**Background**

A firm leases artificial legs to clinics, which pass each one on to a new above-knee amputee when the last user is done with it. It needs a polycentric prosthetic knee joint with hydraulic control of the swing. The knees are worn all day in rain, sweat and dust, and get little care. The maker is a small machine shop that cuts metal from bar. It will not carry casting or forging dies, and one fitter builds each knee by hand.

**Goals**

- Carry users of up to 150 kg without power, staying straight when weight comes on the heel or the forefoot.
- Soften heel strike by yielding a few degrees, never more than 10, against a positive stop.
- Bend to at least 120 degrees for kneeling.
- Let the clinic set the resistance to bending, to heel rise and to straightening separately, on the assembled leg.
- Let the clinic match the heel cushion to a new user's weight without taking the joint apart.
- Allow the thigh socket to be shifted at least 8 mm fore and aft, and tilted 6 degrees each way.

**Constraints**

- 600 knees a year.
- Standing straight: at most 270 mm tall, counting anything that reaches into the shin tube, 65 mm wide and 100 mm deep.
- Mass at most 1.3 kg.
- ISO 10328 proof loads, raised for 150 kg: 3,360 N on the first load line and 3,020 N on the second, which passes 72 mm in front of the shin tube's axis at knee height, and a twist of 50 N m.
- Below, it takes a 34 mm shin tube, pushed in 35 mm, with a clear bore of at least 25 mm.
- Above, it presents the usual male four-sided pyramid, 18 mm across the top with flanks at 14 degrees, to a receiver with a 36 mm seat.
- Works from -20 to 60 °C.

The designer's answer:

**What holds the leg straight**

There is no power, so the geometry has to do the holding. I measure y to the rear from the tube's axis and z up from the lowest point of the knee. Two side links run from axis B in the lower part (y -29, z 134.5) to axis A in the head (-10, 184). A rear link runs from C (6, 124) to D in the head (15, 178). With the leg straight, their lines cross at y 36, z 304, and the head turns about that point.

With 1,500 N on the heel, the load passes about 21 mm in front of the crossing, so it straightens the knee with 1,500 × 0.021 = 31 N m. The joint at D turns 3.3 times as fast as the head, which leaves 9 N m pressing the rear link's nose against the head. The lock needs no friction surface that rain or wear could upset.

The forefoot sets the strength. The second proof line passes 86 mm in front of C, and the side links act 36 mm from C, so they carry 3,020 × 86 / 36 = 7.2 kN between them. The nose, 13.5 mm ahead of D, takes about 6.5 kN. I make the rear link of 42CrMo4 for that nose. The side links are 7075 aluminium, 5.7 mm thick in the web.

Axle B is 10 mm thick and tapped at its ends. The load sits 5.6 mm outside the block that holds it. If one side took all 7.2 kN, the bending would be 40 N m on a section of 95 mm³, or 425 N/mm². Stainless 420 yields at 600 before it is hardened again, so 10 mm will do for the proof load. All five main axes then share one composite bush, 10 x 12 x 10.

**Giving way at heel strike**

A rubber buffer in line with the tube is the obvious cushion. The rubber and its shim need 21 mm. On a knee of 242 mm that leaves 7 mm for guides and end plates before the 270 mm limit, so it loses.

Instead I hang C on a rocker that turns about H (28, 88) in the frame. Its toe stands on a polyurethane bumper behind a window in the frame's front. Heel load squeezes the bumper and the knee yields with its nose still closed. After 8 degrees the rocker's eye lands on the centre block. Forefoot load lifts the toe against the top of the window, which is solid metal. The bumper leaves through the window once the tube is out and one set screw is backed off, so the clinic can change it.

A user of 150 kg squeezes a bumper of about 700 N/mm by 6 degrees at the rocker. On the same bumper a user of 60 kg would get only 6 × 60 / 150 = 2.4 degrees. The yield stays the same if the stiffness follows the weight, so the one mould makes three grades: 700 N/mm for up to 150 kg, 700 × 110 / 150 = 513 for up to 110 kg, and 373 for up to 80 kg. The user of 60 kg then gets 6 × 60 / 80 = 4.5 degrees.

The price is some stability: I estimate that the closing moment falls from 9 to about 5 N m with the bumper squeezed. After 6 degrees the crossing has run back to y 62, z 337. The thigh leans back too, and the load from the heel to a hip 430 mm above the knee passes 15 mm in front of the crossing. That is 1,500 × 0.015 = 22 N m, and D now turns 4.1 times as fast as the head. At the rocker's stop the nose still has nearly 5 N m. If it ran out the user would fall, so the clinic's fitting guide must have the socket set between handrails with full weight on the heel, and slid forward if the knee feels unsure. That may make it harder to bend at toe-off.

**Braking the swing inside the head**

A pivoted cylinder between head and frame would need a 37 mm stroke on a 20 mm lever (2 × 20 × sin 68°). Extended, it would be over 100 mm long and stand where the rear link and rocker work. An 8 mm rod would also push out 1,860 mm³ of oil that needs a reservoir.

I put the damper in the head. The side links turn axle A through hexagons. Its pinion, module 1 with 14 teeth, drives a rack cut in a 16 mm piston. Axle A turns 129 degrees in full flexion, so the stroke is 7 × 2.25 = 15.8 mm, and the oil only changes sides.

Relief valves in the piston lift at about 120 bar. At 130 bar the rack force is 201 mm² × 13 = 2.6 kN, or 18 N m on the pinion. Over 13 mm of tooth width, with a form factor of 0.35, the root sees 2,600 / (13 × 0.35) = 570 N/mm², so both toothed pieces are case-hardened 16MnCr5. One drawback stays: near 65 degrees, where walking swing ends, axle A turns only half as fast as the knee, so the limit there is about 9 N m at the knee. Whether that stops the heel of a fast walker must be worked out before release; if not, the relief springs and teeth must be made stronger.

Three needles on the left flank set flexion, heel rise and extension. The piston closes the flexion port between about 30 and 45 degrees, after which the heel-rise needle brakes alone. Over the last 2.5 mm of return it covers the extension port and cushions the stop. Check balls bring the oil back. All oil runs in drilled ways, so there are no hoses, and there are no cables.

The oil, about 8 ml, swells and shrinks by some 400 mm³ between -20 and 60 °C. A sprung air piston of 13 mm bore with 4.2 mm of travel takes up 557.

**Bringing the shin forward**

A coil spring in an acetal housing, which reaches down into the tube, pushes a plunger and a thin central link up against the rear link. Compressed 13 mm at 5.5 N/mm it gives 71 N. That acts 12.4 mm from C, which is 0.88 N m on the rear link. The link turns 2.3 times as fast as the head, so the knee gets 2 N m when straight. Two turns of the housing either way give 60 to 82 N.

**Shifting and tilting the socket**

The pyramid screws into a collar that slides 10 mm in a dovetail on the head. Screws bearing straight on the foot would hold its right side down only by their tips. I wedge a hardened gib between the foot's 60 degree flank and a 45 degree lip, so tightening also draws the collar down. A peg under the pyramid runs in a closed slot, and the collar cannot leave the head. The wedge's faces differ by 15 degrees, so it holds by itself only with friction above tan 7.5° = 0.13, and it must be assembled dry. Rain and sweat will still reach it, so its grip when wet is to be tested; if it slips, the two faces must be brought nearer to parallel.

**Making 600 a year**

No die for a metal piece pays at this number. Frame, centre block, rocker, side links, head and central link are milled from 7075. That asks for open pockets, corner radii that a cutter can leave, and bores reached from the flanks. The head is hard anodised for its piston. Axles are turned, hardened and ground; glands, plugs, needles and caps are turned. The bumper alone needs a mould, a simple two-part one, so it has draft. Washers, shim and stop pads are laser-cut. I buy bushes, shim rings, dowels, balls, O-rings and ordinary screws.

The fitter sets the bumper, then lowers in the rocker with the rear link, central link and plunger attached, then the centre block with axle B. The damper is built and filled in the head as a unit. The head joins at D, then the side links go on. Each hexagon has one corner cut off, which shows whether rack and pinion mesh on the right tooth. Collar, gib, pyramid and spring housing come last. For service, the side links come off, and the glands and front ring unscrew to reach the seals of axle and piston.

**Against the brief**

- 150 kg and the proof loads: to be tested. Axle B works out at 425 N/mm². The stress in the rear link's nose, and the fatigue of both over years of steps, have still to be worked out.
- Twist of 50 N m: to be tested, above all the grip of the M6 tube clamp.
- Straight under weight: forefoot met by geometry, as the load passes about 93 mm in front of the crossing. Heel works out, with about 5 N m left on the squeezed bumper, but that hangs on how the clinic sets the socket, and is to be tested before release.
- Heel yield: met, about 8 degrees at the stop. The bumper's stiffness is to be tested.
- Flexion: met, 136 degrees.
- Three separate settings on the leg: met, with a key from the left. The heel-rise needle also passes oil early in bending, so it is set first. Whether their range suits every walker is to be tested.
- Cushion change: access met, with the tube out. There are three grades of bumper, for up to 150, 110 and 80 kg. The hardness that gives the two softer ones their stiffness is still to be found by test.
- Shift and tilt: met, 10 mm and 7 degrees.
- Size: met, 242 mm tall (244 with the spring housing turned down two turns), 58.8 mm over the axle caps, 87 mm from front ring to rear boss.
- Mass: probably under 1.3 kg, but not shown. I aim at 1,124 g and my sum of the pieces comes nearer 1,180. That leaves less than a tenth, so the first knee must be weighed with its oil in.
- Tube and pyramid: met. The socket is 34 mm wide and 35 deep, and the 16.8 mm spring housing clears a 25 mm bore. The pyramid is 18 mm across the top with 14 degree flanks, on a 40 mm dome for the 36 mm seat.
- Temperature: met for oil volume; damping and the bumper's stiffness, in the cold and in the heat, are to be tested.
- Rain, sweat and dust: to be tested. Dowels, shim rings and thrust washers of plain steel would want wiping. These knees get little care, so all three are of stainless steel, hardened for the dowels, which costs a little more. The lock screws, the bumper's set screw and the assist and air springs are still of plain steel, and must become stainless or be coated.
- No metal dies: met, as every metal piece is cut, wound from wire or bought. 600 a year: not shown until the machining and fitting hours are added up.

The assist spring makes its whole stroke at every step, so I have it shot-peened, and its life is still to be proved.

design.py (build123d, millimetres) builds the pieces and their assembly, and ends with product, the parts list, where each made piece names the folder of its shop programs. Its other words: bodies: what moves as one, the first standing still; joins: how the copies of a body hold; joints: a tree, each at 0 in the pose drawn; holds_by: the pair that keeps a setting, or hand, or load; stops: copies that meet at the end of a range; loops: pins that close a linkage; couples: gears, screws, belts and cables; springs: their two ends; order: each copy with the way it comes from, and how far; show: about six seconds of the product at work; stands: false if it is held, hung or bolted down; mounted: what a wall, door or bench holds; bends: pressed aside as the other moves; part_of: the larger machine; carries: the load of its use; yearly: how many are made in a year; spec: the ratings, loads, sizes and flows of such a product. Part 1 of 3:

FILE: design.py
"""Seven-axis prosthetic knee with a geometric stance lock and a hydraulic swing damper in its head, standing at full extension. The front is -y."""
import functools
import math

from build123d import *


# ---- Axes (y, z)
# Straight, the lines B-A and C-D cross at y 36, z 304, behind the line from heel to hip: weight presses the rear link's nose on its stop.
# Heel load turns the rocker onto the bumper. The knee then yields with the nose still closed, and the crossing runs back ahead of the load.
RIM = 21                                  # the socket's rim above the foot of the spring housing
HEIGHT = 221                              # from the rim to the pyramid's top
A = (-10, 184)                            # head to side links
B = (-29, 134.5)                          # side links to centre block
C = (6, 124)                              # rear link to rocker
D = (15, 178)                             # head to rear link
E = (-7, 129)                             # central link to rear link
F = (0, 67)                               # central link to plunger
H = (28, 88)                              # rocker to frame
FLEXION, SWING = 136, 65                  # of head against frame: kneeling, walking
ROCK, HEEL_ROCK = 8, 6                    # of the rocker: at its stop, and under the rated user's heel; the knee yields as far

# ---- Bearings and fits
AXLE, AXLE_FIT, AXLE_SEAT = 10, 9.98, 9.95      # H7 holes, f7 axles, holes that axles C and D are pressed into
BUSH, BUSH_L = 12, 10                     # dry composite bushes at A, B, C, D and H
SHIM, END_PLAY = 0.5, 0.05
LEAD, SMALL_LEAD, EDGE = 0.4, 0.3, 0.5    # lead-in of bores and spigots; chamfer of edges that show
HEAD_CHAMFER, CHIP_ROOM = 0.6, 0.5        # of screw heads; under broached sockets
PIN, PIN_BUSH, PIN_BUSH_L, DOWEL_GRIP = (4, 12), 5.5, 4, 0.02

# ---- Frame, from the middle of the rim
TUBE, TUBE_DEPTH = 34, 35                 # 34 mm shin tube, H8
SOCKET_R, SOCKET_EDGE = 20.25, 0.8
FLARE_Z, FLARE_ANGLE, FLARE_BLEND, FLARE_R = 22.5, 34, 25, 50
FRAME_FRONT, FRAME_HALF, FRAME_CORNER, FRAME_BLEND = -20.5, 26.5, 3, 4
SHOULDER_Z, EAR, H_BOSS_R = 97.5, (-9, 101, 6), 11
CHEEK_HALF, CHEEK_EDGE = 28, 0.8
CHEEK_FOOT = ((6, 45, 4), (35, 45, 4))    # the raised cheek's lower corners
POCKET_HALF, POCKET_R, FLOOR_Z, FRONT_WALL = 16.5, 6.5, 44, 3
NOTCH_Z, NOTCH_R = 91.5, 2
WINDOW_W, WINDOW_H, WINDOW_R, WINDOW_BACK = 40, 26, 2, -9
LINTEL_Z = RIM + FLOOR_Z + WINDOW_H
COVER_PITCH, COVER_Z, COVER_THREAD, COVER_DEPTH, COVER_DRILLED, COVER_SINK = 22, 37, 3, 4.5, 6, 0.4
LUG_HALF, LUG_BACK, LUG_H, LUG_R, LUG_CORNER = 10.5, 31.5, 14, 3.5, 1        # tube clamp
CLAMP_Y, CLAMP_SCREW, CLAMP_SLIT, CLAMP_SLIT_Z = 25.5, (6, 20), 3, 28

# ---- Stance bumper and its shim
PLATE_W, PLATE_D, PLATE_T, PLATE_Y = 36, 11, 1.5, -14.8
BUMPER_D, BUMPER_H, BUMPER_TAPER, BUMPER_DRAFT, BUMPER_TOP_R, BUMPER_EDGE = 10.6, 19.8, 10, 2, 3, 1.2
BUMPER_SCREW, BUMPER_SCREW_Y, BUMPER_HOLE_L = (5, 12), -14, 3     # backed off, it lets shim and bumper out through the window, to be changed for the user's weight

# ---- Rocker, from axis H
INNER_HALF = POCKET_HALF - SHIM - END_PLAY                        # of the rocker's hub and toe, and of the centre block
ROCKER_HALF, FORK_HALF, FORK_FLOOR, WAY_W, WAY_BACK, WAY_R = 10.2, 5.3, 10.5, 10, -11, 4.2
ROCKER_HUB_R, ROCKER_BOSS_R, ROCKER_EYE_R, ROCKER_WINDOW = 9.5, 8.5, 9, (-16, 13.5, 12)
TOE_FRONT, TOE_BACK, TOE_H, TOE_GROOVE, TOE_GROOVE_DEPTH = -47.3, -37.5, 5, 6, 1.2
ROCKER_HOLLOWS = ((-33, 26.5, -5.4), (-36.5, 19, -10))            # arcs (y, z, r) that clear pin E and the centre block
TOE_ROOT, SOLE_R = (-44.9, 4), 10

# ---- Centre block, from axis B; two pivot screws and two dowels hold it in the frame
BLOCK_SCREW_AT, BLOCK_DOWEL_AT, BLOCK_DOWEL = (7, 82.5), (-8.5, 110), (8, 20)
BLOCK_R, BLOCK_FACE, BLOCK_STEP = 10.5, 52, -20.3                 # the sloping face looks 52 degrees down
BLOCK_WAIST, WAIST_R = FRAME_FRONT + FRONT_WALL + 0.7 - B[0], 3
LEG_R, LEG_KNEE, LEG_HOLLOW, LEG_BACK_AT, LEG_BACK_R = 9, (-31.5, 4), (18, -44.5, -7), 28, 10
BLOCK_NOTCH_W, BLOCK_NOTCH_Z, BLOCK_NOTCH_R = 13.8, 6, 3.2
CHANNEL_HALF, CHANNEL_Y, LEG_IN = 7, 13.4, ROCKER_HALF + 0.4
LUG_ROOM_R, LUG_ROOM_Y = 30, 11.8         # hollow in the channel's floor: the rear link's lug swings in it with the rocker on its stop
PINCH_AT, PINCH_SLIT, PINCH_SLIT_WAY, PINCH_SLIT_AT, JAW_TOP, JAW_R = 9, 1, -18, 2, 8.5, 4      # along and across the sloping face
PINCH_THREAD, PINCH_L, PINCH_HEAD, PINCH_HEAD_H, PINCH_HOLE, PINCH_SINK = 5, 18.5, 10.4, 3.7, 2.5, 0.5
DRIVER_SLOT, DRIVER_SLOT_DEPTH = 1, 1
PIVOT_HEAD, PIVOT_HEAD_H, PIVOT_SEAT, PIVOT_THREAD, PIVOT_KEY, PIVOT_RECESS = 13.5, 2.5, 26.8, 10, 5, 14
PIVOT_D, PIVOT_L, PIVOT_KEY_L, PIVOT_RELIEF = 8, PIVOT_SEAT - LEG_IN, 3.5, 3

# ---- Side links, axles and caps
LINK_IN, LINK_OUT, LINK_R, LINK_WAIST, LINK_EDGE, LINK_BLEND = 22.5, 28.2, 11, 8.5, 2, 1.5
LINK_L = math.dist(A, B)
CAP_D, CAP_H, CAP_SEAT, CAP_THREAD, CAP_L, CAP_KEY, CAP_KEY_L = 16, 2.2, 27.2, 5, 9, 3, 2.2      # every cap seats on its axle's end, and clamps no link
CAP_RECESS = 16.5
CAP_RELIEF, CAP_TAPPED, CAP_DRILLED = 1.5, 10.5, 13                # in the axles
HEX_AF = 8                                # drives axle A from the side links
WASHER_D, WASHER_BORE = 22, 10.2
D_AXLE_L = 35

# ---- Head, from axis A
HEAD_HALF, HEAD_FRONT, HEAD_REAR, HEAD_TOP = 19, -36, 21.5, 25
BORE_Z, KEEL_R, V_Z, KEEL_BLEND = 11, 12.2, 10.2, 6
A_BOSS_R, TAIL_R, TAIL_BLEND = 11.5, 9.5, 6
TAPER = ((HEAD_HALF, 17), (17, 35))       # the tail narrows toward the rear: (x, y)
TURRET_FRONT, TURRET_TOP = -21, 31
BULGE_Y, BULGE_R, BULGE_Z = -9, 22.3, 15.3      # on the right flank
BOSS_Z, BOSS_R, BOSS_X = 19.6, 9.2, 24.5        # round boss on the left flank, opposite the bulge; it holds the air chamber
SLOT_HALF, SLOT_FRONT, SLOT_TOP, SLOT_R, SLOT_CLEAR, SLOT_SLOPE_FROM = 7, 14.7, -4, 3, 9, 6.5
PAD_D, PAD_H, PAD_SEAT, PAD_SINK, FLEXION_PAD_Z = 6, 2.5, 6.8, 2, 21      # under load a pad sinks into its seat, and metal meets metal
PAD_PROUD = PAD_H - PAD_SINK

# ---- Slide of the collar, from the top of the turret: three screws wedge a gib between the foot and the head's right lip, and so draw the collar down
DOVETAIL_HALF, DOVETAIL_H, DOVETAIL_ANGLE, SHIFT = 10.7, 5, 60, 10
LIP_X, LIP_ANGLE, LIP_FOOT = 8.4, 45, -3.8      # the lip is flatter than the foot's flank: the gib bears on it, and the screws only push
ROOT_RELIEF, ROOT_RELIEF_AT = 2.5, ((-9.85, -4.2), (11.4, -4.65))      # (x, z): drilled along both roots of the dovetail, the right one below the screws
WIDE_RELIEF, WIDE_RELIEF_AT, WIDE_RELIEF_L = 3.3, (11.15, -4.9), 32.5      # the right one is wider and lower from the rear to past the middle screw
FOOT_PLAY, FOOT_LIFT = 0.02, 0.2
GIB_TOP, GIB_FOOT, GIB_POCKET = -0.6, -4.6, 4      # as tightened; its pockets let it rise and fall past the dogs
LOCK_SCREW, LOCK_DOG, LOCK_DOG_L, LOCK_Z, LOCK_X, LOCK_YS = (4, 8), 2.5, 2, -3, 11.1, (-16, -7, 2)      # none near the rear end, where the lips hold the collar down
SPOT_FACE, SPOT_FACE_Y = 4.2, LOCK_YS[2]      # level with the flank, for the screw on the rear edge of the bulge
SHIFT_PEG, SHIFT_SLOT_W, SHIFT_SLOT_DEPTH = 5, 6, 2      # a peg on the pyramid's stem runs in a closed slot, so the collar cannot leave the head

# ---- Damper: axle A carries a pinion, which moves the piston by its rack
# Oil leaves the cylinder by three needles into the return gallery on the left, and comes back by two check balls on the right.
# The return gallery is never under working pressure, and the air chamber opens into it.
BORE, BORE_FROM, BORE_TO = 16, -28, 17
MODULE, TEETH, PRESSURE_ANGLE, BACKLASH, PINION_HALF = 1, 14, 25, 0.08, 7.7
PITCH_R = MODULE * TEETH / 2
PISTON_D, PISTON_FRONT, PISTON_NECK, PISTON_TAIL, OVERRUN = 15.96, -12.7, -8.2, 16.2, 0.5
PISTON_FLAT, PISTON_FLAT_WAY, PISTON_FLAT_FROM = 7, 35, 8         # keeps the rear check ball's port open
PISTON_GROOVE, PISTON_SEAL_Y, GLIDE_RING = 11.9, -10.2, (14.4, BORE, 1.9)     # a PTFE ring over the O-ring passes the flexion port unharmed
RACK_GAPS = range(-1, 6)                  # in pitches from the pinion
SEAL_GROOVE_W = {1: 1.4, 1.5: 2}          # by cord
RING_D, RING_H, RING_THREAD, RING_L, RING_NECK, RING_SEAL_BORE, RING_SEAL_L, RING_KEY, RING_KEY_L = 20, 2, 18, 5.2, 16.6, 18.2, 1.7, 8, 3.5
GLAND_PILOT, GLAND_IN, GLAND_OUT, GLAND_THREAD_L, GLAND_DRILLED = 16.5, 7.9, 22, 6.2, 8.8     # thread and seal as on the front ring
THREAD_SPARE, FINE_SPARE = 1, 0.7         # tapped beyond the screw's thread, at pitches 1 and 0.5
GLAND_PLAY = 0.1                          # to the thrust washer, on each side
SPANNER_HOLE, SPANNER_DEPTH, SPANNER_PITCH = 2.5, 1.3, 17.5
DISC_D, DISC_H, SMALL_DISC_D, SMALL_DISC_H = 12, 1.5, 7.4, 1
# Ports: they cross the crown of the bore, and the part of them above it is the bleed of the extension cushion
PORT, EARLY_PORT, EARLY_PORT_END, CUSHION_GAP = 2.8, 1.8, 2, 0.2
PORT_Z = BORE_Z + BORE / 2 + CUSHION_GAP - PORT / 2
# Valves: y of the port, and how far the needle is open as delivered. The piston covers the flexion port from 30 to 45 degrees,
# and the heel-rise needle then brakes alone; it covers the extension port over the last 6 degrees
VALVES = {"flexion": (-22, 0.9), "heel rise": (-29, 0.25), "extension": (12, 0.6)}
VALVE_THREAD, FINE_PITCH, NEEDLE_TRAVEL, VALVE_BORE, VALVE_CHAMBER, SEAT = 3, 0.5, 1, 5, 3.8, 3
VALVE_BORE_TO, SEAT_AT, SEAT_TO, TIP_ROOM = 7.2, 11.4, 12.2, 12.6      # depths from the left flank
NEEDLE_GROOVE, NEEDLE_RIM, NEEDLE_NECK, NEEDLE_NECK_L, NEEDLE_KEY, NEEDLE_KEY_L = 3.4, 4.7, 2.3, 1, 1.5, 1.5      # the land's inner rim clears the reamer's run-out
NEEDLE_CONES = ((2.5, 0.6), (35, 0.5))    # (angle, length): the first turn meters finely, the second opens wide
KEEPER_THREAD, KEEPER_THREAD_L, KEEPER_L, KEEPER_SLOT_DEPTH = 6, 2.1, 3.8, 0.6      # a threaded bush: the needle's stem runs in it, and its land stays behind it
RETURN_AT, CHECK_AT, GALLERY, CROSS_BORE, CROSS_Z = (-9.4, 21.2), (12.6, 20), 4.2, 3, 22      # (x, z) of the two galleries
PLUG_HEAD_H, PLUG_NECK, PLUG_SEAL_BORE, PLUG_THREAD, PLUG_THREAD_L, PLUG_TAPPED, PLUG_STEM, PLUG_KEY, PLUG_KEY_L = 1.3, 4, 5.6, 5, 3.2, 4.4, 2, 2, 1.8
BALL, BALL_SEAT, BALL_LIFT = 3.5, 2.5, 1
FILL_AT, FILL_THREAD, FILL_HOLE, FILL_TAPPED, FILL_DRILLED, FILL_DEPTH = (-11.3, 20), 4, 2, 3, 3.75, 6.5     # the bright screw in front: oil goes in here, under vacuum
# Relief valves in the piston, one each way: they lift at 120 bar, 17 N m on the pinion
RELIEF_AT, RELIEF_BALL, RELIEF_BORE, RELIEF_LIFT, ORIFICE, ORIFICE_SEAT, ORIFICE_L = (2.6, 1.3), 3, 4, 0.3, 1.5, 4.5, 3
# Air chamber: filled at 20 C its piston stands AIR_FILL out, which leaves oil down to -30 C and room up to 75 C
AIR_BORE, AIR_FLOOR_X, AIR_TRAVEL, AIR_FILL, FLOAT_L, FLOAT_CROWN, FLOAT_GROOVE = 13, 11.8, 4.2, 2, 3.6, 1, 10.5
AIR_CAP_THREAD, AIR_CAP_THREAD_L, AIR_CAP_CROWN, AIR_CAP_KEY, AIR_SPRING_ROOM = 15, 3.4, 1.2, 4, 8.4
AIR_CAP_L = BOSS_X - AIR_FLOOR_X - AIR_TRAVEL - FLOAT_L

# ---- Collar and pyramid, from the top of the turret on the pyramid's axis
PYRAMID_Y = -3
COLLAR_HALF, COLLAR_H, COLLAR_FRONT, COLLAR_REAR, COLLAR_ARC, COLLAR_EDGE, COLLAR_SLIT = 16.5, 10, -30, 14, 28, 1.5, 1.6
COLLAR_SCREW, COLLAR_SCREW_AT, COLLAR_SEAT_X, COLLAR_RECESS = (4, 30), (-23.5, 4.5), 12.3, 7.4
DOME_SEAT_D, DOME_SEAT_Z = 45, 7.3        # sunk, so that a receiver with a 36 mm seat tilts 7 degrees
STEM, STEM_L, STEM_RELIEF_R = 14, 12, 0.8                         # M14 x 1, tightened to 80 N m on the dome's underside
STEM_DOWEL, STEM_DOWEL_Z = (5, 16), DOME_SEAT_Z / 2               # keys the stem in the collar
PYRAMID_AF, PYRAMID_FLANK, PYRAMID_TALL, PYRAMID_ROOT_R = 18, 14, 11.3, 3     # four-sided prosthetic pyramid
PYRAMID_NECK, PYRAMID_CORNER, PYRAMID_SHOULDER, PYRAMID_CROWN = 16, 22.5, 2.5, 20.5     # its corners are turned off
DOME_D, DOME_R, DOME_RIM = 40, 25, 0.5
PYRAMID_H = RIM + HEIGHT - A[1] - TURRET_TOP - DOME_SEAT_Z

# ---- Rear link, from axis D
REAR_HALF, HUB_HALF, EYE_R = SLOT_HALF - SHIM - END_PLAY, BUSH_L / 2, 8.5
STOP_AT, NOSE_END, NOSE_R, HOLLOW_R = 13.5, 17, 1, 2.2            # along the head's underside
RIB_HALF, RIB_BACK, RIB_FOOT, RIB_FOOT_R = 4.5, -8.7, -35, 3.2    # the nose is the top of a rib with a knob, which runs down the link's front
RIB_BEND, RIB_TOP = -21.5, -18.5          # the rib's back slopes forward from this z, to this y at the height of D, so that the nose's root has the link's whole width
RIB = ((-15.9, -16.1, -3.5), (-8.9, -16.8, 3.5), (-12.3, -22.8, -3), (-17.5, -38.5, -4))      # arcs (y, z, r), which clear the centre block
LUG_E_R, LUG_SLOT, LUG_SLOT_FLOOR, LUG_HOLLOW, HUB_RECESS = 4.2, 4.5, 8.7, (9.7, 4.9), 20      # the hollow along and across the line from C to E
BACK_FACE, BACK_R, DOME_ROOM = (3.4, 25), 3, (24.8, 38.2)         # in the head at full flexion: ends of the stop face, room for the dome's rim

CENTRAL_HALF, CENTRAL_EYE_R, CENTRAL_SHANK = 2.1, 3.7, 4.6
HOUSING_D, HOUSING_L, HOUSING_THREAD, HOUSING_THREAD_L = 16.8, 71, 17, 19
HOUSING_BORE, HOUSING_FLOOR, HOUSING_KEY = 13, 4, 6
PLUNGER_D, PLUNGER_UP, PLUNGER_DOWN, PLUNGER_SPIGOT, PLUNGER_SPIGOT_L = 12.85, 5, 8, 8.2, 3
ASSIST_STROKE, PLUNGER_FLOOR, PLUNGER_HOLE = 14, -CENTRAL_EYE_R - 0.5, PIN[0] - 0.1

# ---- Springs: wire, outside, active coils, free length, fitted length
ASSIST_SPRING = (1.8, 12.5, 16, 68, F[1] - PLUNGER_DOWN - HOUSING_FLOOR)
CHECK_SPRING = (0.25, 2.9, 12, 10.2, 9)
RELIEF_SPRING = (0.7, 3.7, 10, 14.4, 12)
AIR_SPRING = (0.9, 8, 3.5, 12.5, BOSS_X - AIR_CAP_CROWN - AIR_FLOOR_X - AIR_FILL - FLOAT_CROWN)

# ---- Nitrile O-rings: bore, cord
O_RINGS = {"Axle seal": (AXLE, 1.5), "Gland seal": (16.5, 1), "Piston seal": (11.8, 1.5), "Air piston seal": (10.3, 1.5), "Ring seal": (16.5, 1), "Needle seal": (3.3, 1), "Plug seal": (4, 1)}

TAP_DRILL, CLEARANCE = {3: 2.5, 4: 3.3, 5: 4.2, 6: 5}, {3: 3.2, 4: 4.3, 5: 5.3, 6: 6.6, 10: 10.5}
UP = (Align.CENTER, Align.CENTER, Align.MIN)
SIDES = (1, -1)


# ================================================================ geometry
def rel(point, origin):
    return point[0] - origin[0], point[1] - origin[1]


def polar(origin, angle, along, across=0):
    """The point so far along the direction of angle, and so far to its left."""
    c, s = math.cos(math.radians(angle)), math.sin(math.radians(angle))
    return origin[0] + along * c - across * s, origin[1] + along * s + across * c


def bearing_of(start, end):
    return math.degrees(math.atan2(end[1] - start[1], end[0] - start[0]))


def tangent(first, second):
    """Direction of the line that leaves one circle (u, v, r) for the next, anticlockwise round the outline."""
    return bearing_of(first, second) + math.degrees(math.asin((first[2] - second[2]) / math.dist(first[:2], second[:2])))


def belt(*circles):
    """Outline drawn anticlockwise round circles (u, v, r): r < 0 for a hollow, 0 for a corner."""
    ways = [tangent(a, b) for a, b in zip(circles, circles[1:] + circles[:1])]
    edges = []
    for k, circle in enumerate(circles):
        come, go, after, r = ways[k - 1], ways[k], circles[(k + 1) % len(circles)], circle[2]
        if r:
            sweep = (go - come) % 360 if r > 0 else -((come - go) % 360)
            edges.append(Edge.make_three_point_arc(*(polar(circle, come + sweep * f, 0, -r) for f in (0, 0.5, 1))))
        edges.append(Edge.make_line(polar(circle, go, 0, -r), polar(after, go, 0, -after[2])))
    return Face(Wire(edges))


def turned(*points):
    """Solid of revolution about z through (diameter, z)."""
    return Solid.revolve(Face(Wire.make_polygon([(d / 2, 0, z) for d, z in points])), 360, Axis.Z)


def hole(at, along, *steps, lead=LEAD, point=0):
    """Room of a stepped hole: (diameter, depth) from the mouth inward, with a lead-in and a drill's point of that angle."""
    points, depth = [(0, 0), (steps[0][0] + 2 * lead, 0)], lead
    for d, to in steps:
        points += [(d, depth), (d, to)]
        depth = to
    points.append((0, depth + (steps[-1][0] / 2 / math.tan(math.radians(point / 2)) if point else 0)))
    return Plane(at, z_dir=along).location * turned(*dict.fromkeys(points))


def key_socket(top, across, depth):
    """Room of a broached hexagon socket that opens upward, with its chip room."""
    prism = Solid.extrude(Face(Wire.make_polygon([(*polar((0, 0), 60 * k, across / math.sqrt(3)), top) for k in range(6)])), (0, 0, -depth))
    return prism.fuse(hole((0, 0, top), (0, 0, -1), (across, depth + CHIP_ROOM), lead=0))


def groove(d, z, width):
    return turned((d, z - width / 2), (d + 8, z - width / 2), (d + 8, z + width / 2), (d, z + width / 2))


def linkage(flexion):
    """Places of A and D, and how far the side links and the rear link have swung forward, with the rocker at rest."""
    head = polar((0, 0), bearing_of(A, D) - flexion, math.dist(A, D))
    far = rel(C, head)
    span = math.dist(B, far)
    way = bearing_of(B, far) + math.degrees(math.acos((span ** 2 + LINK_L ** 2 - math.dist(C, D) ** 2) / (2 * span * LINK_L)))
    a = polar(B, way, LINK_L)
    d = (a[0] + head[0], a[1] + head[1])
    return a, d, way - bearing_of(B, A), bearing_of(C, d) - bearing_of(C, D)


TURN_A, TURN_D = (FLEXION + swing for swing in linkage(FLEXION)[2:])     # 129 and 182 degrees at full flexion
STROKE = PITCH_R * math.radians(TURN_A)
SWING_D = SWING + linkage(SWING)[3]
HEAD_D = rel(D, A)
UNDERSIDE = tangent((0, 0, A_BOSS_R), (*HEAD_D, TAIL_R))                 # slope of the head's underside
PINCH_WAY = BLOCK_FACE - 90                                              # direction of the block's face


# ================================================================ frame
def in_frame(point):
    return rel(point, (0, RIM))


def flare_profile():
    """Half section of the turned outside: socket, blend and cone."""
    cone_top = FLARE_Z + (FLARE_R - SOCKET_R) / math.tan(math.radians(FLARE_ANGLE))
    top = EAR[1] + EAR[2] + 1
    blend = (SOCKET_R + FLARE_BLEND, FLARE_Z - FLARE_BLEND * math.tan(math.radians(FLARE_ANGLE / 2)), -FLARE_BLEND)
    return belt((0, 0, 0), (SOCKET_R, 0, 0), blend, (FLARE_R, cone_top, 0), (FLARE_R, top, 0), (0, top, 0))


def frame_outline():
    return belt((FRAME_FRONT, 0, 0), (H[0] + H_BOSS_R, 0, 0), (*in_frame(H), H_BOSS_R), EAR, (FRAME_FRONT, SHOULDER_Z, 0))


def cheek_outline():
    return belt(*CHEEK_FOOT, (*in_frame(H), H_BOSS_R), EAR, (*in_frame(BLOCK_DOWEL_AT), EAR[2]))


@functools.cache
def make_frame():
    with BuildPart() as flare:
        with BuildSketch(Plane.XZ):
            add(flare_profile())
        revolve(axis=Axis.Z)
    with BuildPart() as cheeks:
        with BuildSketch(Plane.YZ):
            add(cheek_outline())
        extrude(amount=CHEEK_HALF, both=True)
        chamfer(cheeks.faces().filter_by(Axis.X).edges(), CHEEK_EDGE)
        add(flare.part, mode=Mode.INTERSECT)
    with BuildPart() as frame:
        with BuildSketch(Plane.XY.offset(-1)):
            with Locations((0, FRAME_FRONT)):
                RectangleRounded(2 * FRAME_HALF, 2 * FLARE_R, FRAME_CORNER, align=(Align.CENTER, Align.MIN))
        extrude(amount=EAR[1] + EAR[2] + 3)
        add(flare.part.rotate(Axis.Z, 90), mode=Mode.INTERSECT)
        cone_top = FLARE_Z + (FLARE_R - SOCKET_R) / math.tan(math.radians(FLARE_ANGLE))
        fillet([e for e in frame.edges() if e.geom_type not in (GeomType.LINE, GeomType.CIRCLE) and e.center().Z < cone_top], FRAME_BLEND)
        with BuildSketch(Plane.YZ):
            add(frame_outline())
        extrude(amount=FLARE_R, both=True, mode=Mode.INTERSECT)
        add(cheeks.part)
        with BuildSketch() as lug:  # clamp lug
            Circle(SOCKET_R)
            Rectangle(2 * LUG_HALF, LUG_BACK, align=(Align.CENTER, Align.MIN))
            fillet([v for v in lug.vertices() if 1 < v.Y < SOCKET_R], LUG_R)
            fillet(lug.vertices().group_by(Axis.Y)[-1], LUG_CORNER)
        extrude(amount=LUG_H)
        chamfer(frame.faces().sort_by(Axis.Z)[0].edges(), SOCKET_EDGE)
        with BuildSketch(Plane.XZ.offset(-FRAME_FRONT - FRONT_WALL)):  # pocket, open to the rear and the top
            with Locations((0, FLOOR_Z)):
                RectangleRounded(2 * POCKET_HALF, 100, POCKET_R, align=(Align.CENTER, Align.MIN))
        extrude(amount=-2 * FLARE_R, mode=Mode.SUBTRACT)
        with BuildSketch(Plane.XZ.offset(-WINDOW_BACK)):  # window, and the notch for the centre block
            with Locations((0, FLOOR_Z)):
                RectangleRounded(WINDOW_W, WINDOW_H, WINDOW_R, align=(Align.CENTER, Align.MIN))
            with Locations((0, NOTCH_Z)):
                RectangleRounded(2 * POCKET_HALF, 40, NOTCH_R, align=(Align.CENTER, Align.MIN))
        extrude(amount=20, mode=Mode.SUBTRACT)
        chamfer([e for face in frame.faces().filter_by(Plane.XZ) for wire in face.inner_wires() for e in wire.edges() if e.center().Y < FRAME_FRONT + 0.1], EDGE)
        with BuildSketch(Plane.XZ):  # clamp slit
            SlotCenterToCenter(2 * CLAMP_SLIT_Z, CLAMP_SLIT, rotation=90)
        extrude(amount=-FLARE_R, mode=Mode.SUBTRACT)
        holes = [hole((0, 0, 0), (0, 0, 1), (TUBE, TUBE_DEPTH), (HOUSING_THREAD, FLOOR_Z), lead=SOCKET_EDGE),
                 hole((0, BUMPER_SCREW_Y, TUBE_DEPTH), (0, 0, 1), (BUMPER_SCREW[0], FLOOR_Z - TUBE_DEPTH), lead=0),
                 hole((LUG_HALF, CLAMP_Y, LUG_H / 2), (-1, 0, 0), (CLEARANCE[CLAMP_SCREW[0]], LUG_HALF), (CLAMP_SCREW[0], 2 * LUG_HALF), lead=0)]
        for side in SIDES:
            face, inward = side * CHEEK_HALF, (-side, 0, 0)
            holes += [hole((side * COVER_PITCH / 2, FRAME_FRONT, COVER_Z), (0, 1, 0), (COVER_THREAD, COVER_DEPTH), (TAP_DRILL[COVER_THREAD], COVER_DRILLED), lead=COVER_SINK, point=118),
                      hole((face, *in_frame(H)), inward, (CAP_RECESS, CHEEK_HALF - CAP_SEAT), lead=0),
                      hole((side * CAP_SEAT, *in_frame(H)), inward, (AXLE, CAP_SEAT)),
                      hole((face, *in_frame(BLOCK_DOWEL_AT)), inward, (BLOCK_DOWEL[0] - DOWEL_GRIP, CHEEK_HALF)),
                      hole((face, *in_frame(BLOCK_SCREW_AT)), inward, (PIVOT_RECESS, CHEEK_HALF - PIVOT_SEAT), (CLEARANCE[PIVOT_THREAD], PIVOT_RELIEF), (PIVOT_THREAD, CHEEK_HALF - POCKET_HALF), lead=0)]
        for room in holes:
            add(room, mode=Mode.SUBTRACT)
    return frame.part


def make_bumper():
    """It is 0.3 taller than its room, and so holds the rocker's toe against the window's lintel. At the rocker's stop it is squeezed by 6 mm."""
    lean, draft = (BUMPER_H * math.tan(math.radians(angle)) for angle in (BUMPER_TAPER, BUMPER_DRAFT))
    with BuildPart() as bumper:
        with BuildSketch():
            Rectangle(PLATE_W, BUMPER_D)
        with BuildSketch(Plane.XY.offset(BUMPER_H)):
            Rectangle(PLATE_W - 2 * lean, BUMPER_D - 2 * draft)
        loft(ruled=True)
        fillet(bumper.edges().group_by(Axis.Z)[-1].filter_by(Axis.Y), BUMPER_TOP_R)
        fillet([e for e in bumper.edges() if e.center().Z > 1 and abs(e.center().Y) > 1], BUMPER_EDGE)
        with Locations((0, BUMPER_SCREW_Y - PLATE_Y, 0)):
            Cone(CLEARANCE[BUMPER_SCREW[0]] / 2, BUMPER_SCREW[0] / 2 + 0.05, BUMPER_HOLE_L, align=UP, mode=Mode.SUBTRACT)
    return bumper.part


def make_bumper_shim():
    with BuildPart() as shim:
        Box(PLATE_W, PLATE_D, PLATE_T, align=UP)
        with Locations((0, BUMPER_SCREW_Y - PLATE_Y, PLATE_T)):
            Hole(CLEARANCE[BUMPER_SCREW[0]] / 2)
    return shim.part


# ================================================================ rocker
TOE_TOP = LINTEL_Z - H[1]
SOLE = TOE_TOP - TOE_H


def rocker_outline():
    y, r = TOE_ROOT
    return belt((0, 0, ROCKER_HUB_R), (*rel(C, H), ROCKER_EYE_R), *ROCKER_HOLLOWS, (y, TOE_TOP + r, -r), (TOE_FRONT, TOE_TOP, 0), (TOE_FRONT, SOLE, 0), (TOE_BACK + 1, SOLE - SOLE_R, -SOLE_R))


@functools.cache
def make_rocker():
    """Carries the rear link between its two cheeks; its toe stands on the bumper."""
    with BuildPart() as rocker:
        with BuildSketch(Plane.YZ):
            add(rocker_outline())
        extrude(amount=ROCKER_HALF, both=True)
        with BuildSketch(Plane.YZ):  # bosses and toe
            Circle(ROCKER_BOSS_R)
            with Locations((TOE_FRONT, SOLE)):
                Rectangle(TOE_BACK - TOE_FRONT, TOE_H, align=Align.MIN)
        extrude(amount=INNER_HALF, both=True)
        with Locations((0, 0, FORK_FLOOR)):
            Box(2 * FORK_HALF, 100, 50, align=UP, mode=Mode.SUBTRACT)
        with BuildSketch():  # way of the central link, and the groove in the toe
            with Locations((0, TOE_BACK)):
                RectangleRounded(WAY_W, WAY_BACK - TOE_BACK, WAY_R, align=(Align.CENTER, Align.MIN))
            with Locations((0, TOE_FRONT + TOE_GROOVE_DEPTH - TOE_GROOVE / 2)):
                Circle(TOE_GROOVE / 2)
        extrude(amount=20, both=True, mode=Mode.SUBTRACT)
        *window, window_d = ROCKER_WINDOW
        for side in SIDES:
            inward = (-side, 0, 0)
            add([hole((side * INNER_HALF, 0, 0), inward, (BUSH, INNER_HALF)), hole((side * ROCKER_HALF, *rel(C, H)), inward, (AXLE_SEAT, ROCKER_HALF)),
                 hole((side * ROCKER_HALF, *window), inward, (window_d, ROCKER_HALF))], mode=Mode.SUBTRACT)
    return rocker.part


# ================================================================ centre block
def on_slit(point):
    """A point of the block, along and above the direction of its slit."""
    return polar((0, 0), -PINCH_SLIT_WAY, *point)


JAW_CORNER = polar((0, 0), PINCH_WAY, PINCH_AT, JAW_TOP - JAW_R)
JAW_END = on_slit(JAW_CORNER)[0] + JAW_R
SLIT_FLOOR = on_slit(polar((0, 0), PINCH_WAY, PINCH_AT, PINCH_SLIT_AT))[1] - PINCH_SLIT / 2
C_AT_STOP = rel(polar(H, ROCK, *rel(C, H)), B)
ROCK_STOP_Y = C_AT_STOP[0] - ROCKER_EYE_R       # the rocker's eye lands here
LUG_ROOM_AT = (LUG_ROOM_Y + LUG_ROOM_R, C_AT_STOP[1])


def block_outline():
    edge, (knee_z, knee_r) = polar((0, 0), PINCH_WAY, 0, -BLOCK_R), LEG_KNEE
    face_end = (edge[0] + (BLOCK_STEP - edge[1]) / math.tan(math.radians(PINCH_WAY)), BLOCK_STEP)
    return belt((0, 0, BLOCK_R), (*face_end, 0), (BLOCK_WAIST - WAIST_R, BLOCK_STEP - WAIST_R, -WAIST_R), (BLOCK_WAIST + knee_r, knee_z, knee_r), LEG_HOLLOW, (*rel(BLOCK_SCREW_AT, B), LEG_R),
                (*polar((0, 0), PINCH_SLIT_WAY, LEG_BACK_AT, SLIT_FLOOR - LEG_BACK_R), LEG_BACK_R), (*polar((0, 0), PINCH_SLIT_WAY, JAW_END, SLIT_FLOOR), 0), (*JAW_CORNER, JAW_R))


@functools.cache
def make_centre_block():
    with BuildPart() as block:
        with BuildSketch(Plane.YZ):
            add(block_outline())
        extrude(amount=INNER_HALF, both=True)
        chamfer(block.faces().filter_by(Axis.X).edges(), EDGE)
        with BuildSketch(Plane.YZ):  # slit of the clamp on axle B
            with Locations(polar((0, 0), PINCH_SLIT_WAY, 0, SLIT_FLOOR)):
                Rectangle(JAW_END + 1, PINCH_SLIT, rotation=PINCH_SLIT_WAY, align=Align.MIN)
        extrude(amount=INNER_HALF, both=True, mode=Mode.SUBTRACT)
        with BuildSketch(Plane.XZ):  # notch for the rear link's nose
            with Locations((0, BLOCK_NOTCH_Z)):
                RectangleRounded(BLOCK_NOTCH_W, 20, BLOCK_NOTCH_R, align=(Align.CENTER, Align.MIN))
        extrude(amount=20, both=True, mode=Mode.SUBTRACT)
        for half, floor in ((CHANNEL_HALF, CHANNEL_Y), (LEG_IN, ROCK_STOP_Y)):  # channels for the links and for the rocker
            with Locations((0, floor, 0)):
                Box(2 * half, 40, 140, align=(Align.CENTER, Align.MIN, Align.CENTER), mode=Mode.SUBTRACT)
        with BuildSketch(Plane.YZ):  # room for the lug
            with Locations(LUG_ROOM_AT):
                Circle(LUG_ROOM_R)
        extrude(amount=CHANNEL_HALF, both=True, mode=Mode.SUBTRACT)
        for side in SIDES:
            add([hole((side * INNER_HALF, *rel(at, B)), (-side, 0, 0), (d, INNER_HALF))
                 for at, d in ((B, AXLE), (BLOCK_SCREW_AT, PIVOT_D), (BLOCK_DOWEL_AT, BLOCK_DOWEL[0] - DOWEL_GRIP))], mode=Mode.SUBTRACT)
        add(hole((0, *polar((0, 0), PINCH_WAY, PINCH_AT, -BLOCK_R)), (0, *polar((0, 0), PINCH_WAY, 0, 1)),
                 (CLEARANCE[PINCH_THREAD], BLOCK_R + PINCH_SLIT_AT + PINCH_SLIT / 2), (PINCH_THREAD, BLOCK_R + JAW_TOP + 2), lead=0), mode=Mode.SUBTRACT)
    return block.part


def make_slotted_screw():
    d, head, h = PINCH_THREAD, PINCH_HEAD, PINCH_HEAD_H
    with BuildPart() as screw:
        add(turned((0, -PINCH_L), (d - 1.2, -PINCH_L), (d, 0.6 - PINCH_L), (d, 0), (head, 0), (head, h - HEAD_CHAMFER), (head - 2 * HEAD_CHAMFER, h), (0, h)))
        add(hole((0, 0, h), (0, 0, -1), (PINCH_HOLE, PINCH_HOLE), lead=PINCH_SINK, point=118), mode=Mode.SUBTRACT)
        with Locations((0, 0, h)):
            Box(2 * head, DRIVER_SLOT, 2 * DRIVER_SLOT_DEPTH, mode=Mode.SUBTRACT)
    return screw.part


def make_pivot_screw():
    d, journal, shoulder, h = PIVOT_THREAD, PIVOT_D - 0.03, POCKET_HALF + END_PLAY - PIVOT_SEAT, PIVOT_HEAD_H
    with BuildPart() as screw:
        add(turned((0, -PIVOT_L), (journal - 1, -PIVOT_L), (journal, 0.5 - PIVOT_L), (journal, shoulder), (d - 1.4, shoulder), (d, shoulder + 0.7), (d, 0),
                   (PIVOT_HEAD, 0), (PIVOT_HEAD, h - HEAD_CHAMFER), (PIVOT_HEAD - 2 * HEAD_CHAMFER, h), (0, h)))
        add(key_socket(h, PIVOT_KEY, PIVOT_KEY_L), mode=Mode.SUBTRACT)
    return screw.part


# ================================================================ side links, axles and caps
def link_outline():
    """B at the origin, A along x."""
    waist = 60
    return belt((0, 0, LINK_R), (LINK_L / 2, -LINK_WAIST - waist, -waist), (LINK_L, 0, LINK_R), (LINK_L / 2, LINK_WAIST + waist, -waist))


def keyed_hexagon(centre, across, way):
    """Corners of a hexagon whose corner at that angle is cut off: a side link fits it one way only, and so shows whether rack and pinion mesh on the right tooth."""
    corner = across / math.sqrt(3)
    flat = (corner - across / 2) * math.sqrt(3)
    return [polar(centre, way, across / 2, flat), *(polar(centre, way + 60 * k, corner) for k in range(1, 6)), polar(centre, way, across / 2, -flat)]


@functools.cache
def make_side_link():
    """Its outer face lies on z = 0."""
    web, thick = LINK_IN - LINK_OUT, POCKET_HALF - LINK_OUT
    with BuildPart() as boss:
        with BuildSketch(Plane.XZ) as section:
            Polygon((0, thick), (LINK_R - EDGE, thick), (LINK_R, thick + EDGE), (LINK_R, web), (2 * LINK_R, web), (2 * LINK_R, web + 1), (0, web + 1), align=None)
            fillet([v for v in section.vertices() if math.dist((v.X, v.Y), (LINK_R, web)) < 0.01], LINK_BLEND)
        revolve(axis=Axis.Z)
        with BuildSketch():
            add(link_outline())
        extrude(amount=thick, mode=Mode.INTERSECT)
    with BuildPart() as link:
        with BuildSketch():
            add(link_outline())
        extrude(amount=web)
        fillet(link.faces().sort_by(Axis.Z)[-1].edges(), LINK_EDGE)
        add(boss.part)
        add(hole((0, 0, 0), (0, 0, -1), (CAP_RECESS, LINK_OUT - CAP_SEAT + SHIM + END_PLAY), lead=0), mode=Mode.SUBTRACT)
        add(hole((0, 0, thick), (0, 0, 1), (BUSH, -thick)), mode=Mode.SUBTRACT)
        add(hole((LINK_L, 0, 0), (0, 0, -1), (CAP_RECESS, LINK_OUT - CAP_SEAT + END_PLAY), lead=0), mode=Mode.SUBTRACT)
        with BuildSketch():
            Polygon(*keyed_hexagon((LINK_L, 0), HEX_AF, 180), align=None)
        extrude(amount=-LINK_OUT, mode=Mode.SUBTRACT)
    return link.part


def cap_holes():
    return [hole((0, 0, end * CAP_SEAT), (0, 0, -end), (CLEARANCE[CAP_THREAD], CAP_RELIEF), (CAP_THREAD, CAP_TAPPED), (TAP_DRILL[CAP_THREAD], CAP_DRILLED), lead=0, point=118) for end in SIDES]


def make_axle(length):
    with BuildPart() as axle:
        Cylinder(AXLE_FIT / 2, length)
        chamfer(axle.edges().filter_by(GeomType.CIRCLE), LEAD)
    return axle.part


def make_long_axle():
    """Axles B and H."""
    with BuildPart() as axle:
        add(make_axle(2 * CAP_SEAT))
        add(cap_holes(), mode=Mode.SUBTRACT)
    return axle.part


def make_short_axle():
    """Axle D, pressed into the head."""
    return make_axle(D_AXLE_L)


def make_rocker_axle():
    """Axle C, pressed into the rocker."""
    return make_axle(2 * ROCKER_HALF)


def pinion_outline():
    """Involute teeth, the first on x."""
    alpha = math.radians(PRESSURE_ANGLE)
    base, tip, root = PITCH_R * math.cos(alpha), PITCH_R + MODULE, PITCH_R - 1.25 * MODULE

    def half_tooth(r):
        roll = math.acos(min(base / r, 1))
        return math.degrees((math.pi * MODULE / 2 - BACKLASH) / (2 * PITCH_R) + math.tan(alpha) - alpha - math.tan(roll) + roll)

    radii, pitch, edges = [base + (tip - base) * k / 4 for k in range(5)], 360 / TEETH, []
    for k in range(TEETH):
        rise, fall = ([polar((0, 0), k * pitch + way * half_tooth(r), r) for r in radii] for way in (-1, 1))
        feet = [polar((0, 0), k * pitch + angle, root) for angle in (-half_tooth(root) - 1, half_tooth(root) + 1, pitch - half_tooth(root) - 1)]
        edges += [Edge.make_line(feet[0], rise[0]), Edge.make_spline(rise), Edge.make_line(rise[-1], fall[-1]),
                  Edge.make_spline(fall[::-1]), Edge.make_line(fall[0], feet[1]), Edge.make_line(feet[1], feet[2])]
    return Face(Wire(edges))


@functools.cache
def make_pinion_axle():
    """Axle A. A tooth points up when the hexagons' cut corner points to B and the piston is home."""
    tip, cone = 2 * (PITCH_R + MODULE), HEX_AF - 0.4
    with BuildPart() as pinion:
        with BuildSketch():
            add(pinion_outline())
        extrude(amount=PINION_HALF, both=True)
        add(turned((0, -PINION_HALF), (tip - 2 * EDGE, -PINION_HALF), (tip + 2 * EDGE, 2 * EDGE - PINION_HALF), (tip + 2 * EDGE, PINION_HALF - 2 * EDGE),
                   (tip - 2 * EDGE, PINION_HALF), (0, PINION_HALF)), mode=Mode.INTERSECT)
    with BuildPart() as axle:
        add(make_axle(2 * LINK_IN))
        with BuildSketch():
            Polygon(*keyed_hexagon((0, 0), HEX_AF - 0.04, bearing_of(A, B) - 90), align=None)
        extrude(amount=CAP_SEAT, both=True)
        add(turned((0, -CAP_SEAT), (cone, -CAP_SEAT), (cone + 6, 3 - CAP_SEAT), (cone + 6, CAP_SEAT - 3), (cone, CAP_SEAT), (0, CAP_SEAT)), mode=Mode.INTERSECT)
        add(pinion.part)
        add(cap_holes(), mode=Mode.SUBTRACT)
    return axle.part


def make_axle_cap():
    d = CAP_THREAD
    with BuildPart() as cap:
        add(turned((0, -CAP_L), (d - 1.2, -CAP_L), (d, 0.6 - CAP_L), (d, 0), (CAP_D, 0), (CAP_D, CAP_H - HEAD_CHAMFER), (CAP_D - 2 * HEAD_CHAMFER, CAP_H), (0, CAP_H)))
        add(key_socket(CAP_H, CAP_KEY, CAP_KEY_L), mode=Mode.SUBTRACT)
    return cap.part


def make_ring(bore, outside, height):
    with BuildPart() as ring:
        Cylinder(outside / 2, height, align=UP)
        Hole(bore / 2)
    return ring.part


def make_thrust_washer():
    return make_ring(WASHER_BORE, WASHER_D, SHIM)


# ================================================================ head
def head_section():
    """Seen from the front: a rectangle over a V with a round keel, drawn wider than the head."""
    corner = (HEAD_HALF, V_Z, 0)
    slope = tangent((0, BORE_Z, KEEL_R), corner)
    x, z = polar(corner, slope, 6)
    return belt((0, BORE_Z, KEEL_R), (x, z, 0), (x, HEAD_TOP, 0), (-x, HEAD_TOP, 0), (-x, z, 0))


def head_outline():
    """Seen from the side, behind the keel: the boss of axle A and the tail round axle D."""
    rise = math.sqrt((TAIL_R + TAIL_BLEND + 0.1) ** 2 - (HEAD_REAR + TAIL_BLEND - HEAD_D[0]) ** 2)
    return belt((0, 0, A_BOSS_R), (*HEAD_D, TAIL_R), (HEAD_REAR + TAIL_BLEND, HEAD_D[1] + rise, -TAIL_BLEND), (HEAD_REAR, HEAD_TOP, 0), (-A_BOSS_R, HEAD_TOP, 0))


def head_plan():
    (x0, y0), (x1, y1) = TAPER
    return Face(Wire.make_polygon([(x0, HEAD_FRONT), (x0, y0), (x1, y1), (-x1, y1), (-x0, y0), (-x0, HEAD_FRONT)]))


def flank_x(root, z):
    """Where a flank of the dovetail with that root lies at height z, from the top of the turret."""
    return root - (z + DOVETAIL_H) / math.tan(math.radians(DOVETAIL_ANGLE))


def lip_x(z):
    """Where the face of the right lip lies at height z."""
    return LIP_X - z / math.tan(math.radians(LIP_ANGLE))


def dovetail(left, right, bottom):
    """Section between flanks with those roots, from bottom up to z = 0."""
    return Face(Wire.make_polygon([(flank_x(right, bottom), bottom), (flank_x(right, 0), 0), (-flank_x(left, 0), 0), (-flank_x(left, bottom), bottom)]))


SLIDE_FLOOR = TURRET_TOP - DOVETAIL_H
*ROOT_RELIEFS, WIDE_ROOT = [(x, TURRET_TOP + z) for x, z in (*ROOT_RELIEF_AT, WIDE_RELIEF_AT)]
SHIFT_SLOT_Y = PYRAMID_Y - A[0] - SHIFT / 2       # the collar stands at the rear end of its shift
SLOT_PLANE = Plane((0, *polar(HEAD_D, 135, SLOT_CLEAR)), x_dir=(1, 0, 0), z_dir=(0, 1, -1))     # floor of the slot over the rear link's eye
KEEPER_CORE, FILL_CORE = KEEPER_THREAD - FINE_PITCH, FILL_THREAD - FINE_PITCH
KEEPER_CONE = (KEEPER_CORE - VALVE_BORE) / 2      # leads the needle's seal in, and seats the keeper
PLUG_L = PLUG_HEAD_H + SEAL_GROOVE_W[1] + PLUG_THREAD_L


def nested(ball, ring):
    """How far a ball's centre stands off the plane of a round edge that it rests in."""
    return math.sqrt(ball ** 2 - ring ** 2) / 2


# Depths of a check valve, from the face of its plug
BALL_AT = PLUG_L + CHECK_SPRING[4] + nested(BALL, CHECK_SPRING[1] - 2 * CHECK_SPRING[0])
BALL_SEAT_AT = BALL_AT + nested(BALL, BALL_SEAT)
CHECK_L = BALL_SEAT_AT - (GALLERY - BALL_SEAT) / 2 / math.tan(math.radians(59))      # the drill's point leads the ball to its seat
# Galleries: (x, z), the face that they are drilled from, the way in, how far the plug is sunk, and their length behind its face
CHECKS = {"front": (CHECK_AT, HEAD_FRONT, 1, SMALL_DISC_H, CHECK_L), "rear": (CHECK_AT, HEAD_REAR, -1, 0, CHECK_L)}
GALLERIES = (*CHECKS.values(), (RETURN_AT, HEAD_REAR, -1, 0, HEAD_REAR - VALVES["heel rise"][0] + 1))

def oil_ways():
    left, across = -HEAD_HALF, (1, 0, 0)
    holes = [hole((0, HEAD_FRONT, BORE_Z), (0, 1, 0), (RING_SEAL_BORE, RING_SEAL_L), (RING_THREAD, RING_L + THREAD_SPARE), (RING_THREAD - 1, BORE_FROM - HEAD_FRONT), lead=SMALL_LEAD),
             hole((0, BORE_FROM, BORE_Z), (0, 1, 0), (BORE, BORE_TO - BORE_FROM)),
             hole((-BOSS_X, BULGE_Y, BOSS_Z), across, (AIR_CAP_THREAD, AIR_CAP_THREAD_L + FINE_SPARE), (AIR_CAP_THREAD - FINE_PITCH, AIR_CAP_L), lead=0),
             hole((AIR_CAP_L - BOSS_X, BULGE_Y, BOSS_Z), across, (AIR_BORE, AIR_TRAVEL + FLOAT_L), lead=SMALL_LEAD),
             hole((-AIR_FLOOR_X, BULGE_Y, CROSS_Z), across, (CROSS_BORE, AIR_FLOOR_X + CHECK_AT[0]), lead=0, point=140),
             hole((CHECK_AT[0], HEAD_FRONT, CHECK_AT[1]), (0, 1, 0), (BALL_SEAT, HEAD_REAR - HEAD_FRONT), lead=0),
             hole((FILL_AT[0], HEAD_FRONT, FILL_AT[1]), (0, 1, 0), (FILL_THREAD, FILL_TAPPED), (FILL_CORE, FILL_DRILLED), lead=0, point=118),
             hole((FILL_AT[0], HEAD_FRONT, FILL_AT[1]), (0, 1, 0), (FILL_HOLE, FILL_DEPTH), lead=0, point=118)]
    for side in SIDES:
        holes.append(hole((side * HEAD_HALF, 0, 0), (-side, 0, 0), (RING_SEAL_BORE, RING_SEAL_L), (RING_THREAD, GLAND_THREAD_L + THREAD_SPARE),
                          (RING_THREAD - 1, GLAND_DRILLED), (GLAND_PILOT, HEAD_HALF), lead=SMALL_LEAD))
    for name, (y, _) in VALVES.items():
        port = (EARLY_PORT, HEAD_HALF - EARLY_PORT_END) if name == "flexion" else (PORT, HEAD_HALF + CHECK_AT[0])      # the other two go on to the check balls
        holes += [hole((left, y, PORT_Z), across, (KEEPER_THREAD, KEEPER_THREAD_L + FINE_SPARE), (KEEPER_CORE, KEEPER_L - KEEPER_CONE), lead=0),
                  hole((left + KEEPER_L - KEEPER_CONE, y, PORT_Z), across, (VALVE_BORE, 1), lead=KEEPER_CONE),
                  hole((left, y, PORT_Z), across, (VALVE_BORE, VALVE_BORE_TO), (VALVE_CHAMBER, SEAT_AT), (SEAT, SEAT_TO), (PORT, TIP_ROOM), lead=0, point=140),
                  hole((left, y, PORT_Z), across, port, lead=0, point=140)]
    for (x, z), face, way, sunk, length in GALLERIES:
        seat = sunk + PLUG_HEAD_H
        holes += [hole((x, face, z), (0, way, 0), (SMALL_DISC_D, seat), lead=0),
                  hole((x, face + way * seat, z), (0, way, 0), (PLUG_SEAL_BORE, SEAL_GROOVE_W[1]), (PLUG_THREAD, SEAL_GROOVE_W[1] + PLUG_TAPPED),
                       (GALLERY, length - PLUG_HEAD_H), lead=SMALL_LEAD, point=118)]
    return holes


@functools.cache
def make_head():
    with BuildPart() as head:
        with BuildSketch(Plane.YZ):
            add(head_outline())
        extrude(amount=HEAD_HALF + 12, both=True)
        with BuildSketch(Plane.XZ):
            add(head_section())
        extrude(amount=-HEAD_FRONT)
        fillet([e for e in head.edges() if abs(e.center().Y + A_BOSS_R) < 0.5 and e.bounding_box().size.X > 0.1 and e.center().Z < V_Z and abs(e.center().X) < HEAD_HALF and e.length < 30], KEEL_BLEND)
        with Locations((0, TURRET_FRONT, HEAD_TOP)):  # turret
            Box(2 * HEAD_HALF, HEAD_REAR - TURRET_FRONT, TURRET_TOP - HEAD_TOP, align=(Align.CENTER, Align.MIN, Align.MIN))
        with BuildSketch():
            add(head_plan())
        extrude(amount=2 * HEAD_TOP, both=True, mode=Mode.INTERSECT)
        chamfer(head.faces().sort_by(Axis.Y)[0].edges(), EDGE)
        with BuildSketch(Plane.XY.offset(BULGE_Z)):
            with Locations((0, BULGE_Y)):
                Circle(BULGE_R)
            with Locations((HEAD_HALF, BULGE_Y)):
                Rectangle(BULGE_R, 2 * BULGE_R, align=(Align.MIN, Align.CENTER), mode=Mode.INTERSECT)
        extrude(amount=TURRET_TOP - BULGE_Z)
        add(Plane((-BOSS_X, BULGE_Y, BOSS_Z), z_dir=(1, 0, 0)).location *
            turned((0, 0), (2 * (BOSS_R - EDGE), 0), (2 * BOSS_R, EDGE), (2 * BOSS_R, BOSS_X - HEAD_HALF), (0, BOSS_X - HEAD_HALF)))
        with BuildSketch(Plane.XZ):  # slide for the collar
            with Locations((0, TURRET_TOP)):
                Polygon((lip_x(LIP_FOOT), -DOVETAIL_H), (lip_x(LIP_FOOT), LIP_FOOT), (LIP_X, 0), (-flank_x(DOVETAIL_HALF, 0), 0), (-DOVETAIL_HALF, -DOVETAIL_H), align=None)
            with Locations(ROOT_RELIEFS):
                Circle(ROOT_RELIEF / 2)
        extrude(amount=HEAD_REAR, both=True, mode=Mode.SUBTRACT)
        with BuildSketch(Plane.XY.offset(SLIDE_FLOOR)):  # its ends stop the shift
            with Locations((0, SHIFT_SLOT_Y)):
                RectangleRounded(SHIFT_SLOT_W, SHIFT + SHIFT_PEG, SHIFT_PEG / 2)
        extrude(amount=-SHIFT_SLOT_DEPTH, mode=Mode.SUBTRACT)
        with BuildSketch(Plane.XY.offset(SLOT_TOP)):  # slot for the rear link: from below, aslant and from behind
            with Locations((0, SLOT_FRONT)):
                RectangleRounded(2 * SLOT_HALF, 40, SLOT_R, align=(Align.CENTER, Align.MIN))
        extrude(amount=-20, mode=Mode.SUBTRACT)
        with BuildSketch(SLOT_PLANE):
            with Locations((0, SLOT_SLOPE_FROM)):
                RectangleRounded(2 * SLOT_HALF, 40, SLOT_R, align=(Align.CENTER, Align.MAX))
        extrude(amount=40, mode=Mode.SUBTRACT)
        with Locations((0, HEAD_REAR, 0)):
            Box(2 * SLOT_HALF, 40, 4 * TURRET_TOP, align=(Align.CENTER, Align.MIN, Align.CENTER), mode=Mode.SUBTRACT)
        holes = [hole((0, *polar(HEAD_D, 0, *under_head(STOP_AT, 0))), (0, *polar((0, 0), UNDERSIDE, 0, 1)), (PAD_SEAT, PAD_SINK), lead=0),
                 *(hole((side * HEAD_HALF, *HEAD_D), (-side, 0, 0), (AXLE_SEAT, HEAD_HALF), lead=0) for side in SIDES),
                 hole((WIDE_ROOT[0], HEAD_REAR, WIDE_ROOT[1]), (0, -1, 0), (WIDE_RELIEF, WIDE_RELIEF_L), lead=0, point=140),
                 *(hole((BULGE_R, y, TURRET_TOP + LOCK_Z), (-1, 0, 0), (LOCK_SCREW[0], BULGE_R - LIP_X), lead=0) for y in LOCK_YS),
                 hole((BULGE_R, SPOT_FACE_Y, TURRET_TOP + LOCK_Z), (-1, 0, 0), (SPOT_FACE, BULGE_R - HEAD_HALF), lead=0)]
        for room in holes + oil_ways():
            add(room, mode=Mode.SUBTRACT)
    return head.part


GLAND_L, GLAND_FLANGE = GLAND_OUT - GLAND_PLAY - GLAND_IN, HEAD_HALF - GLAND_IN
GLAND_SEAT, GLAND_BORE = GLAND_L - BUSH_L - 0.15, AXLE + 0.1
GLAND_SEAL_AT, GLAND_SEAL_GROOVE = 1.9, 12.4      # from its inner end


def make_gland():
    """Carries a bush and the seal of axle A, and is screwed into the head with a face spanner; its inner end lies on z = 0."""
    pilot, d, start, neck = GLAND_PILOT - 0.03, RING_THREAD, GLAND_FLANGE - GLAND_THREAD_L, GLAND_FLANGE - RING_SEAL_L
    with BuildPart() as gland:
        add(turned((GLAND_BORE, 0), (pilot - 2 * LEAD, 0), (pilot, LEAD), (pilot, start), (d, start + (d - pilot) / 2), (d, neck), (RING_NECK, neck), (RING_NECK, GLAND_FLANGE),
                   (2 * A_BOSS_R, GLAND_FLANGE), (2 * A_BOSS_R, GLAND_L - LEAD), (2 * (A_BOSS_R - LEAD), GLAND_L),
                   (BUSH + 2 * LEAD, GLAND_L), (BUSH, GLAND_L - LEAD), (BUSH, GLAND_SEAT), (GLAND_BORE, GLAND_SEAT)))
        with Locations((0, 0, GLAND_SEAL_AT)):
            Cylinder(GLAND_SEAL_GROOVE / 2, SEAL_GROOVE_W[1.5], mode=Mode.SUBTRACT)
        add([hole((side * SPANNER_PITCH / 2, 0, GLAND_L), (0, 0, -1), (SPANNER_HOLE, SPANNER_DEPTH), lead=0, point=118) for side in SIDES], mode=Mode.SUBTRACT)
    return gland.part


# Relief valves: x, the end of the piston that holds the plug, and the way in; depths from that end
RELIEFS = {"flexion": (-RELIEF_AT[0], PISTON_TAIL, -1), "extension": (RELIEF_AT[0], PISTON_FRONT, 1)}
RELIEF_BALL_AT = ORIFICE_L + RELIEF_SPRING[4] + nested(RELIEF_BALL, RELIEF_SPRING[1] - 2 * RELIEF_SPRING[0])
RELIEF_SEAT_AT = RELIEF_BALL_AT + nested(RELIEF_BALL, ORIFICE)
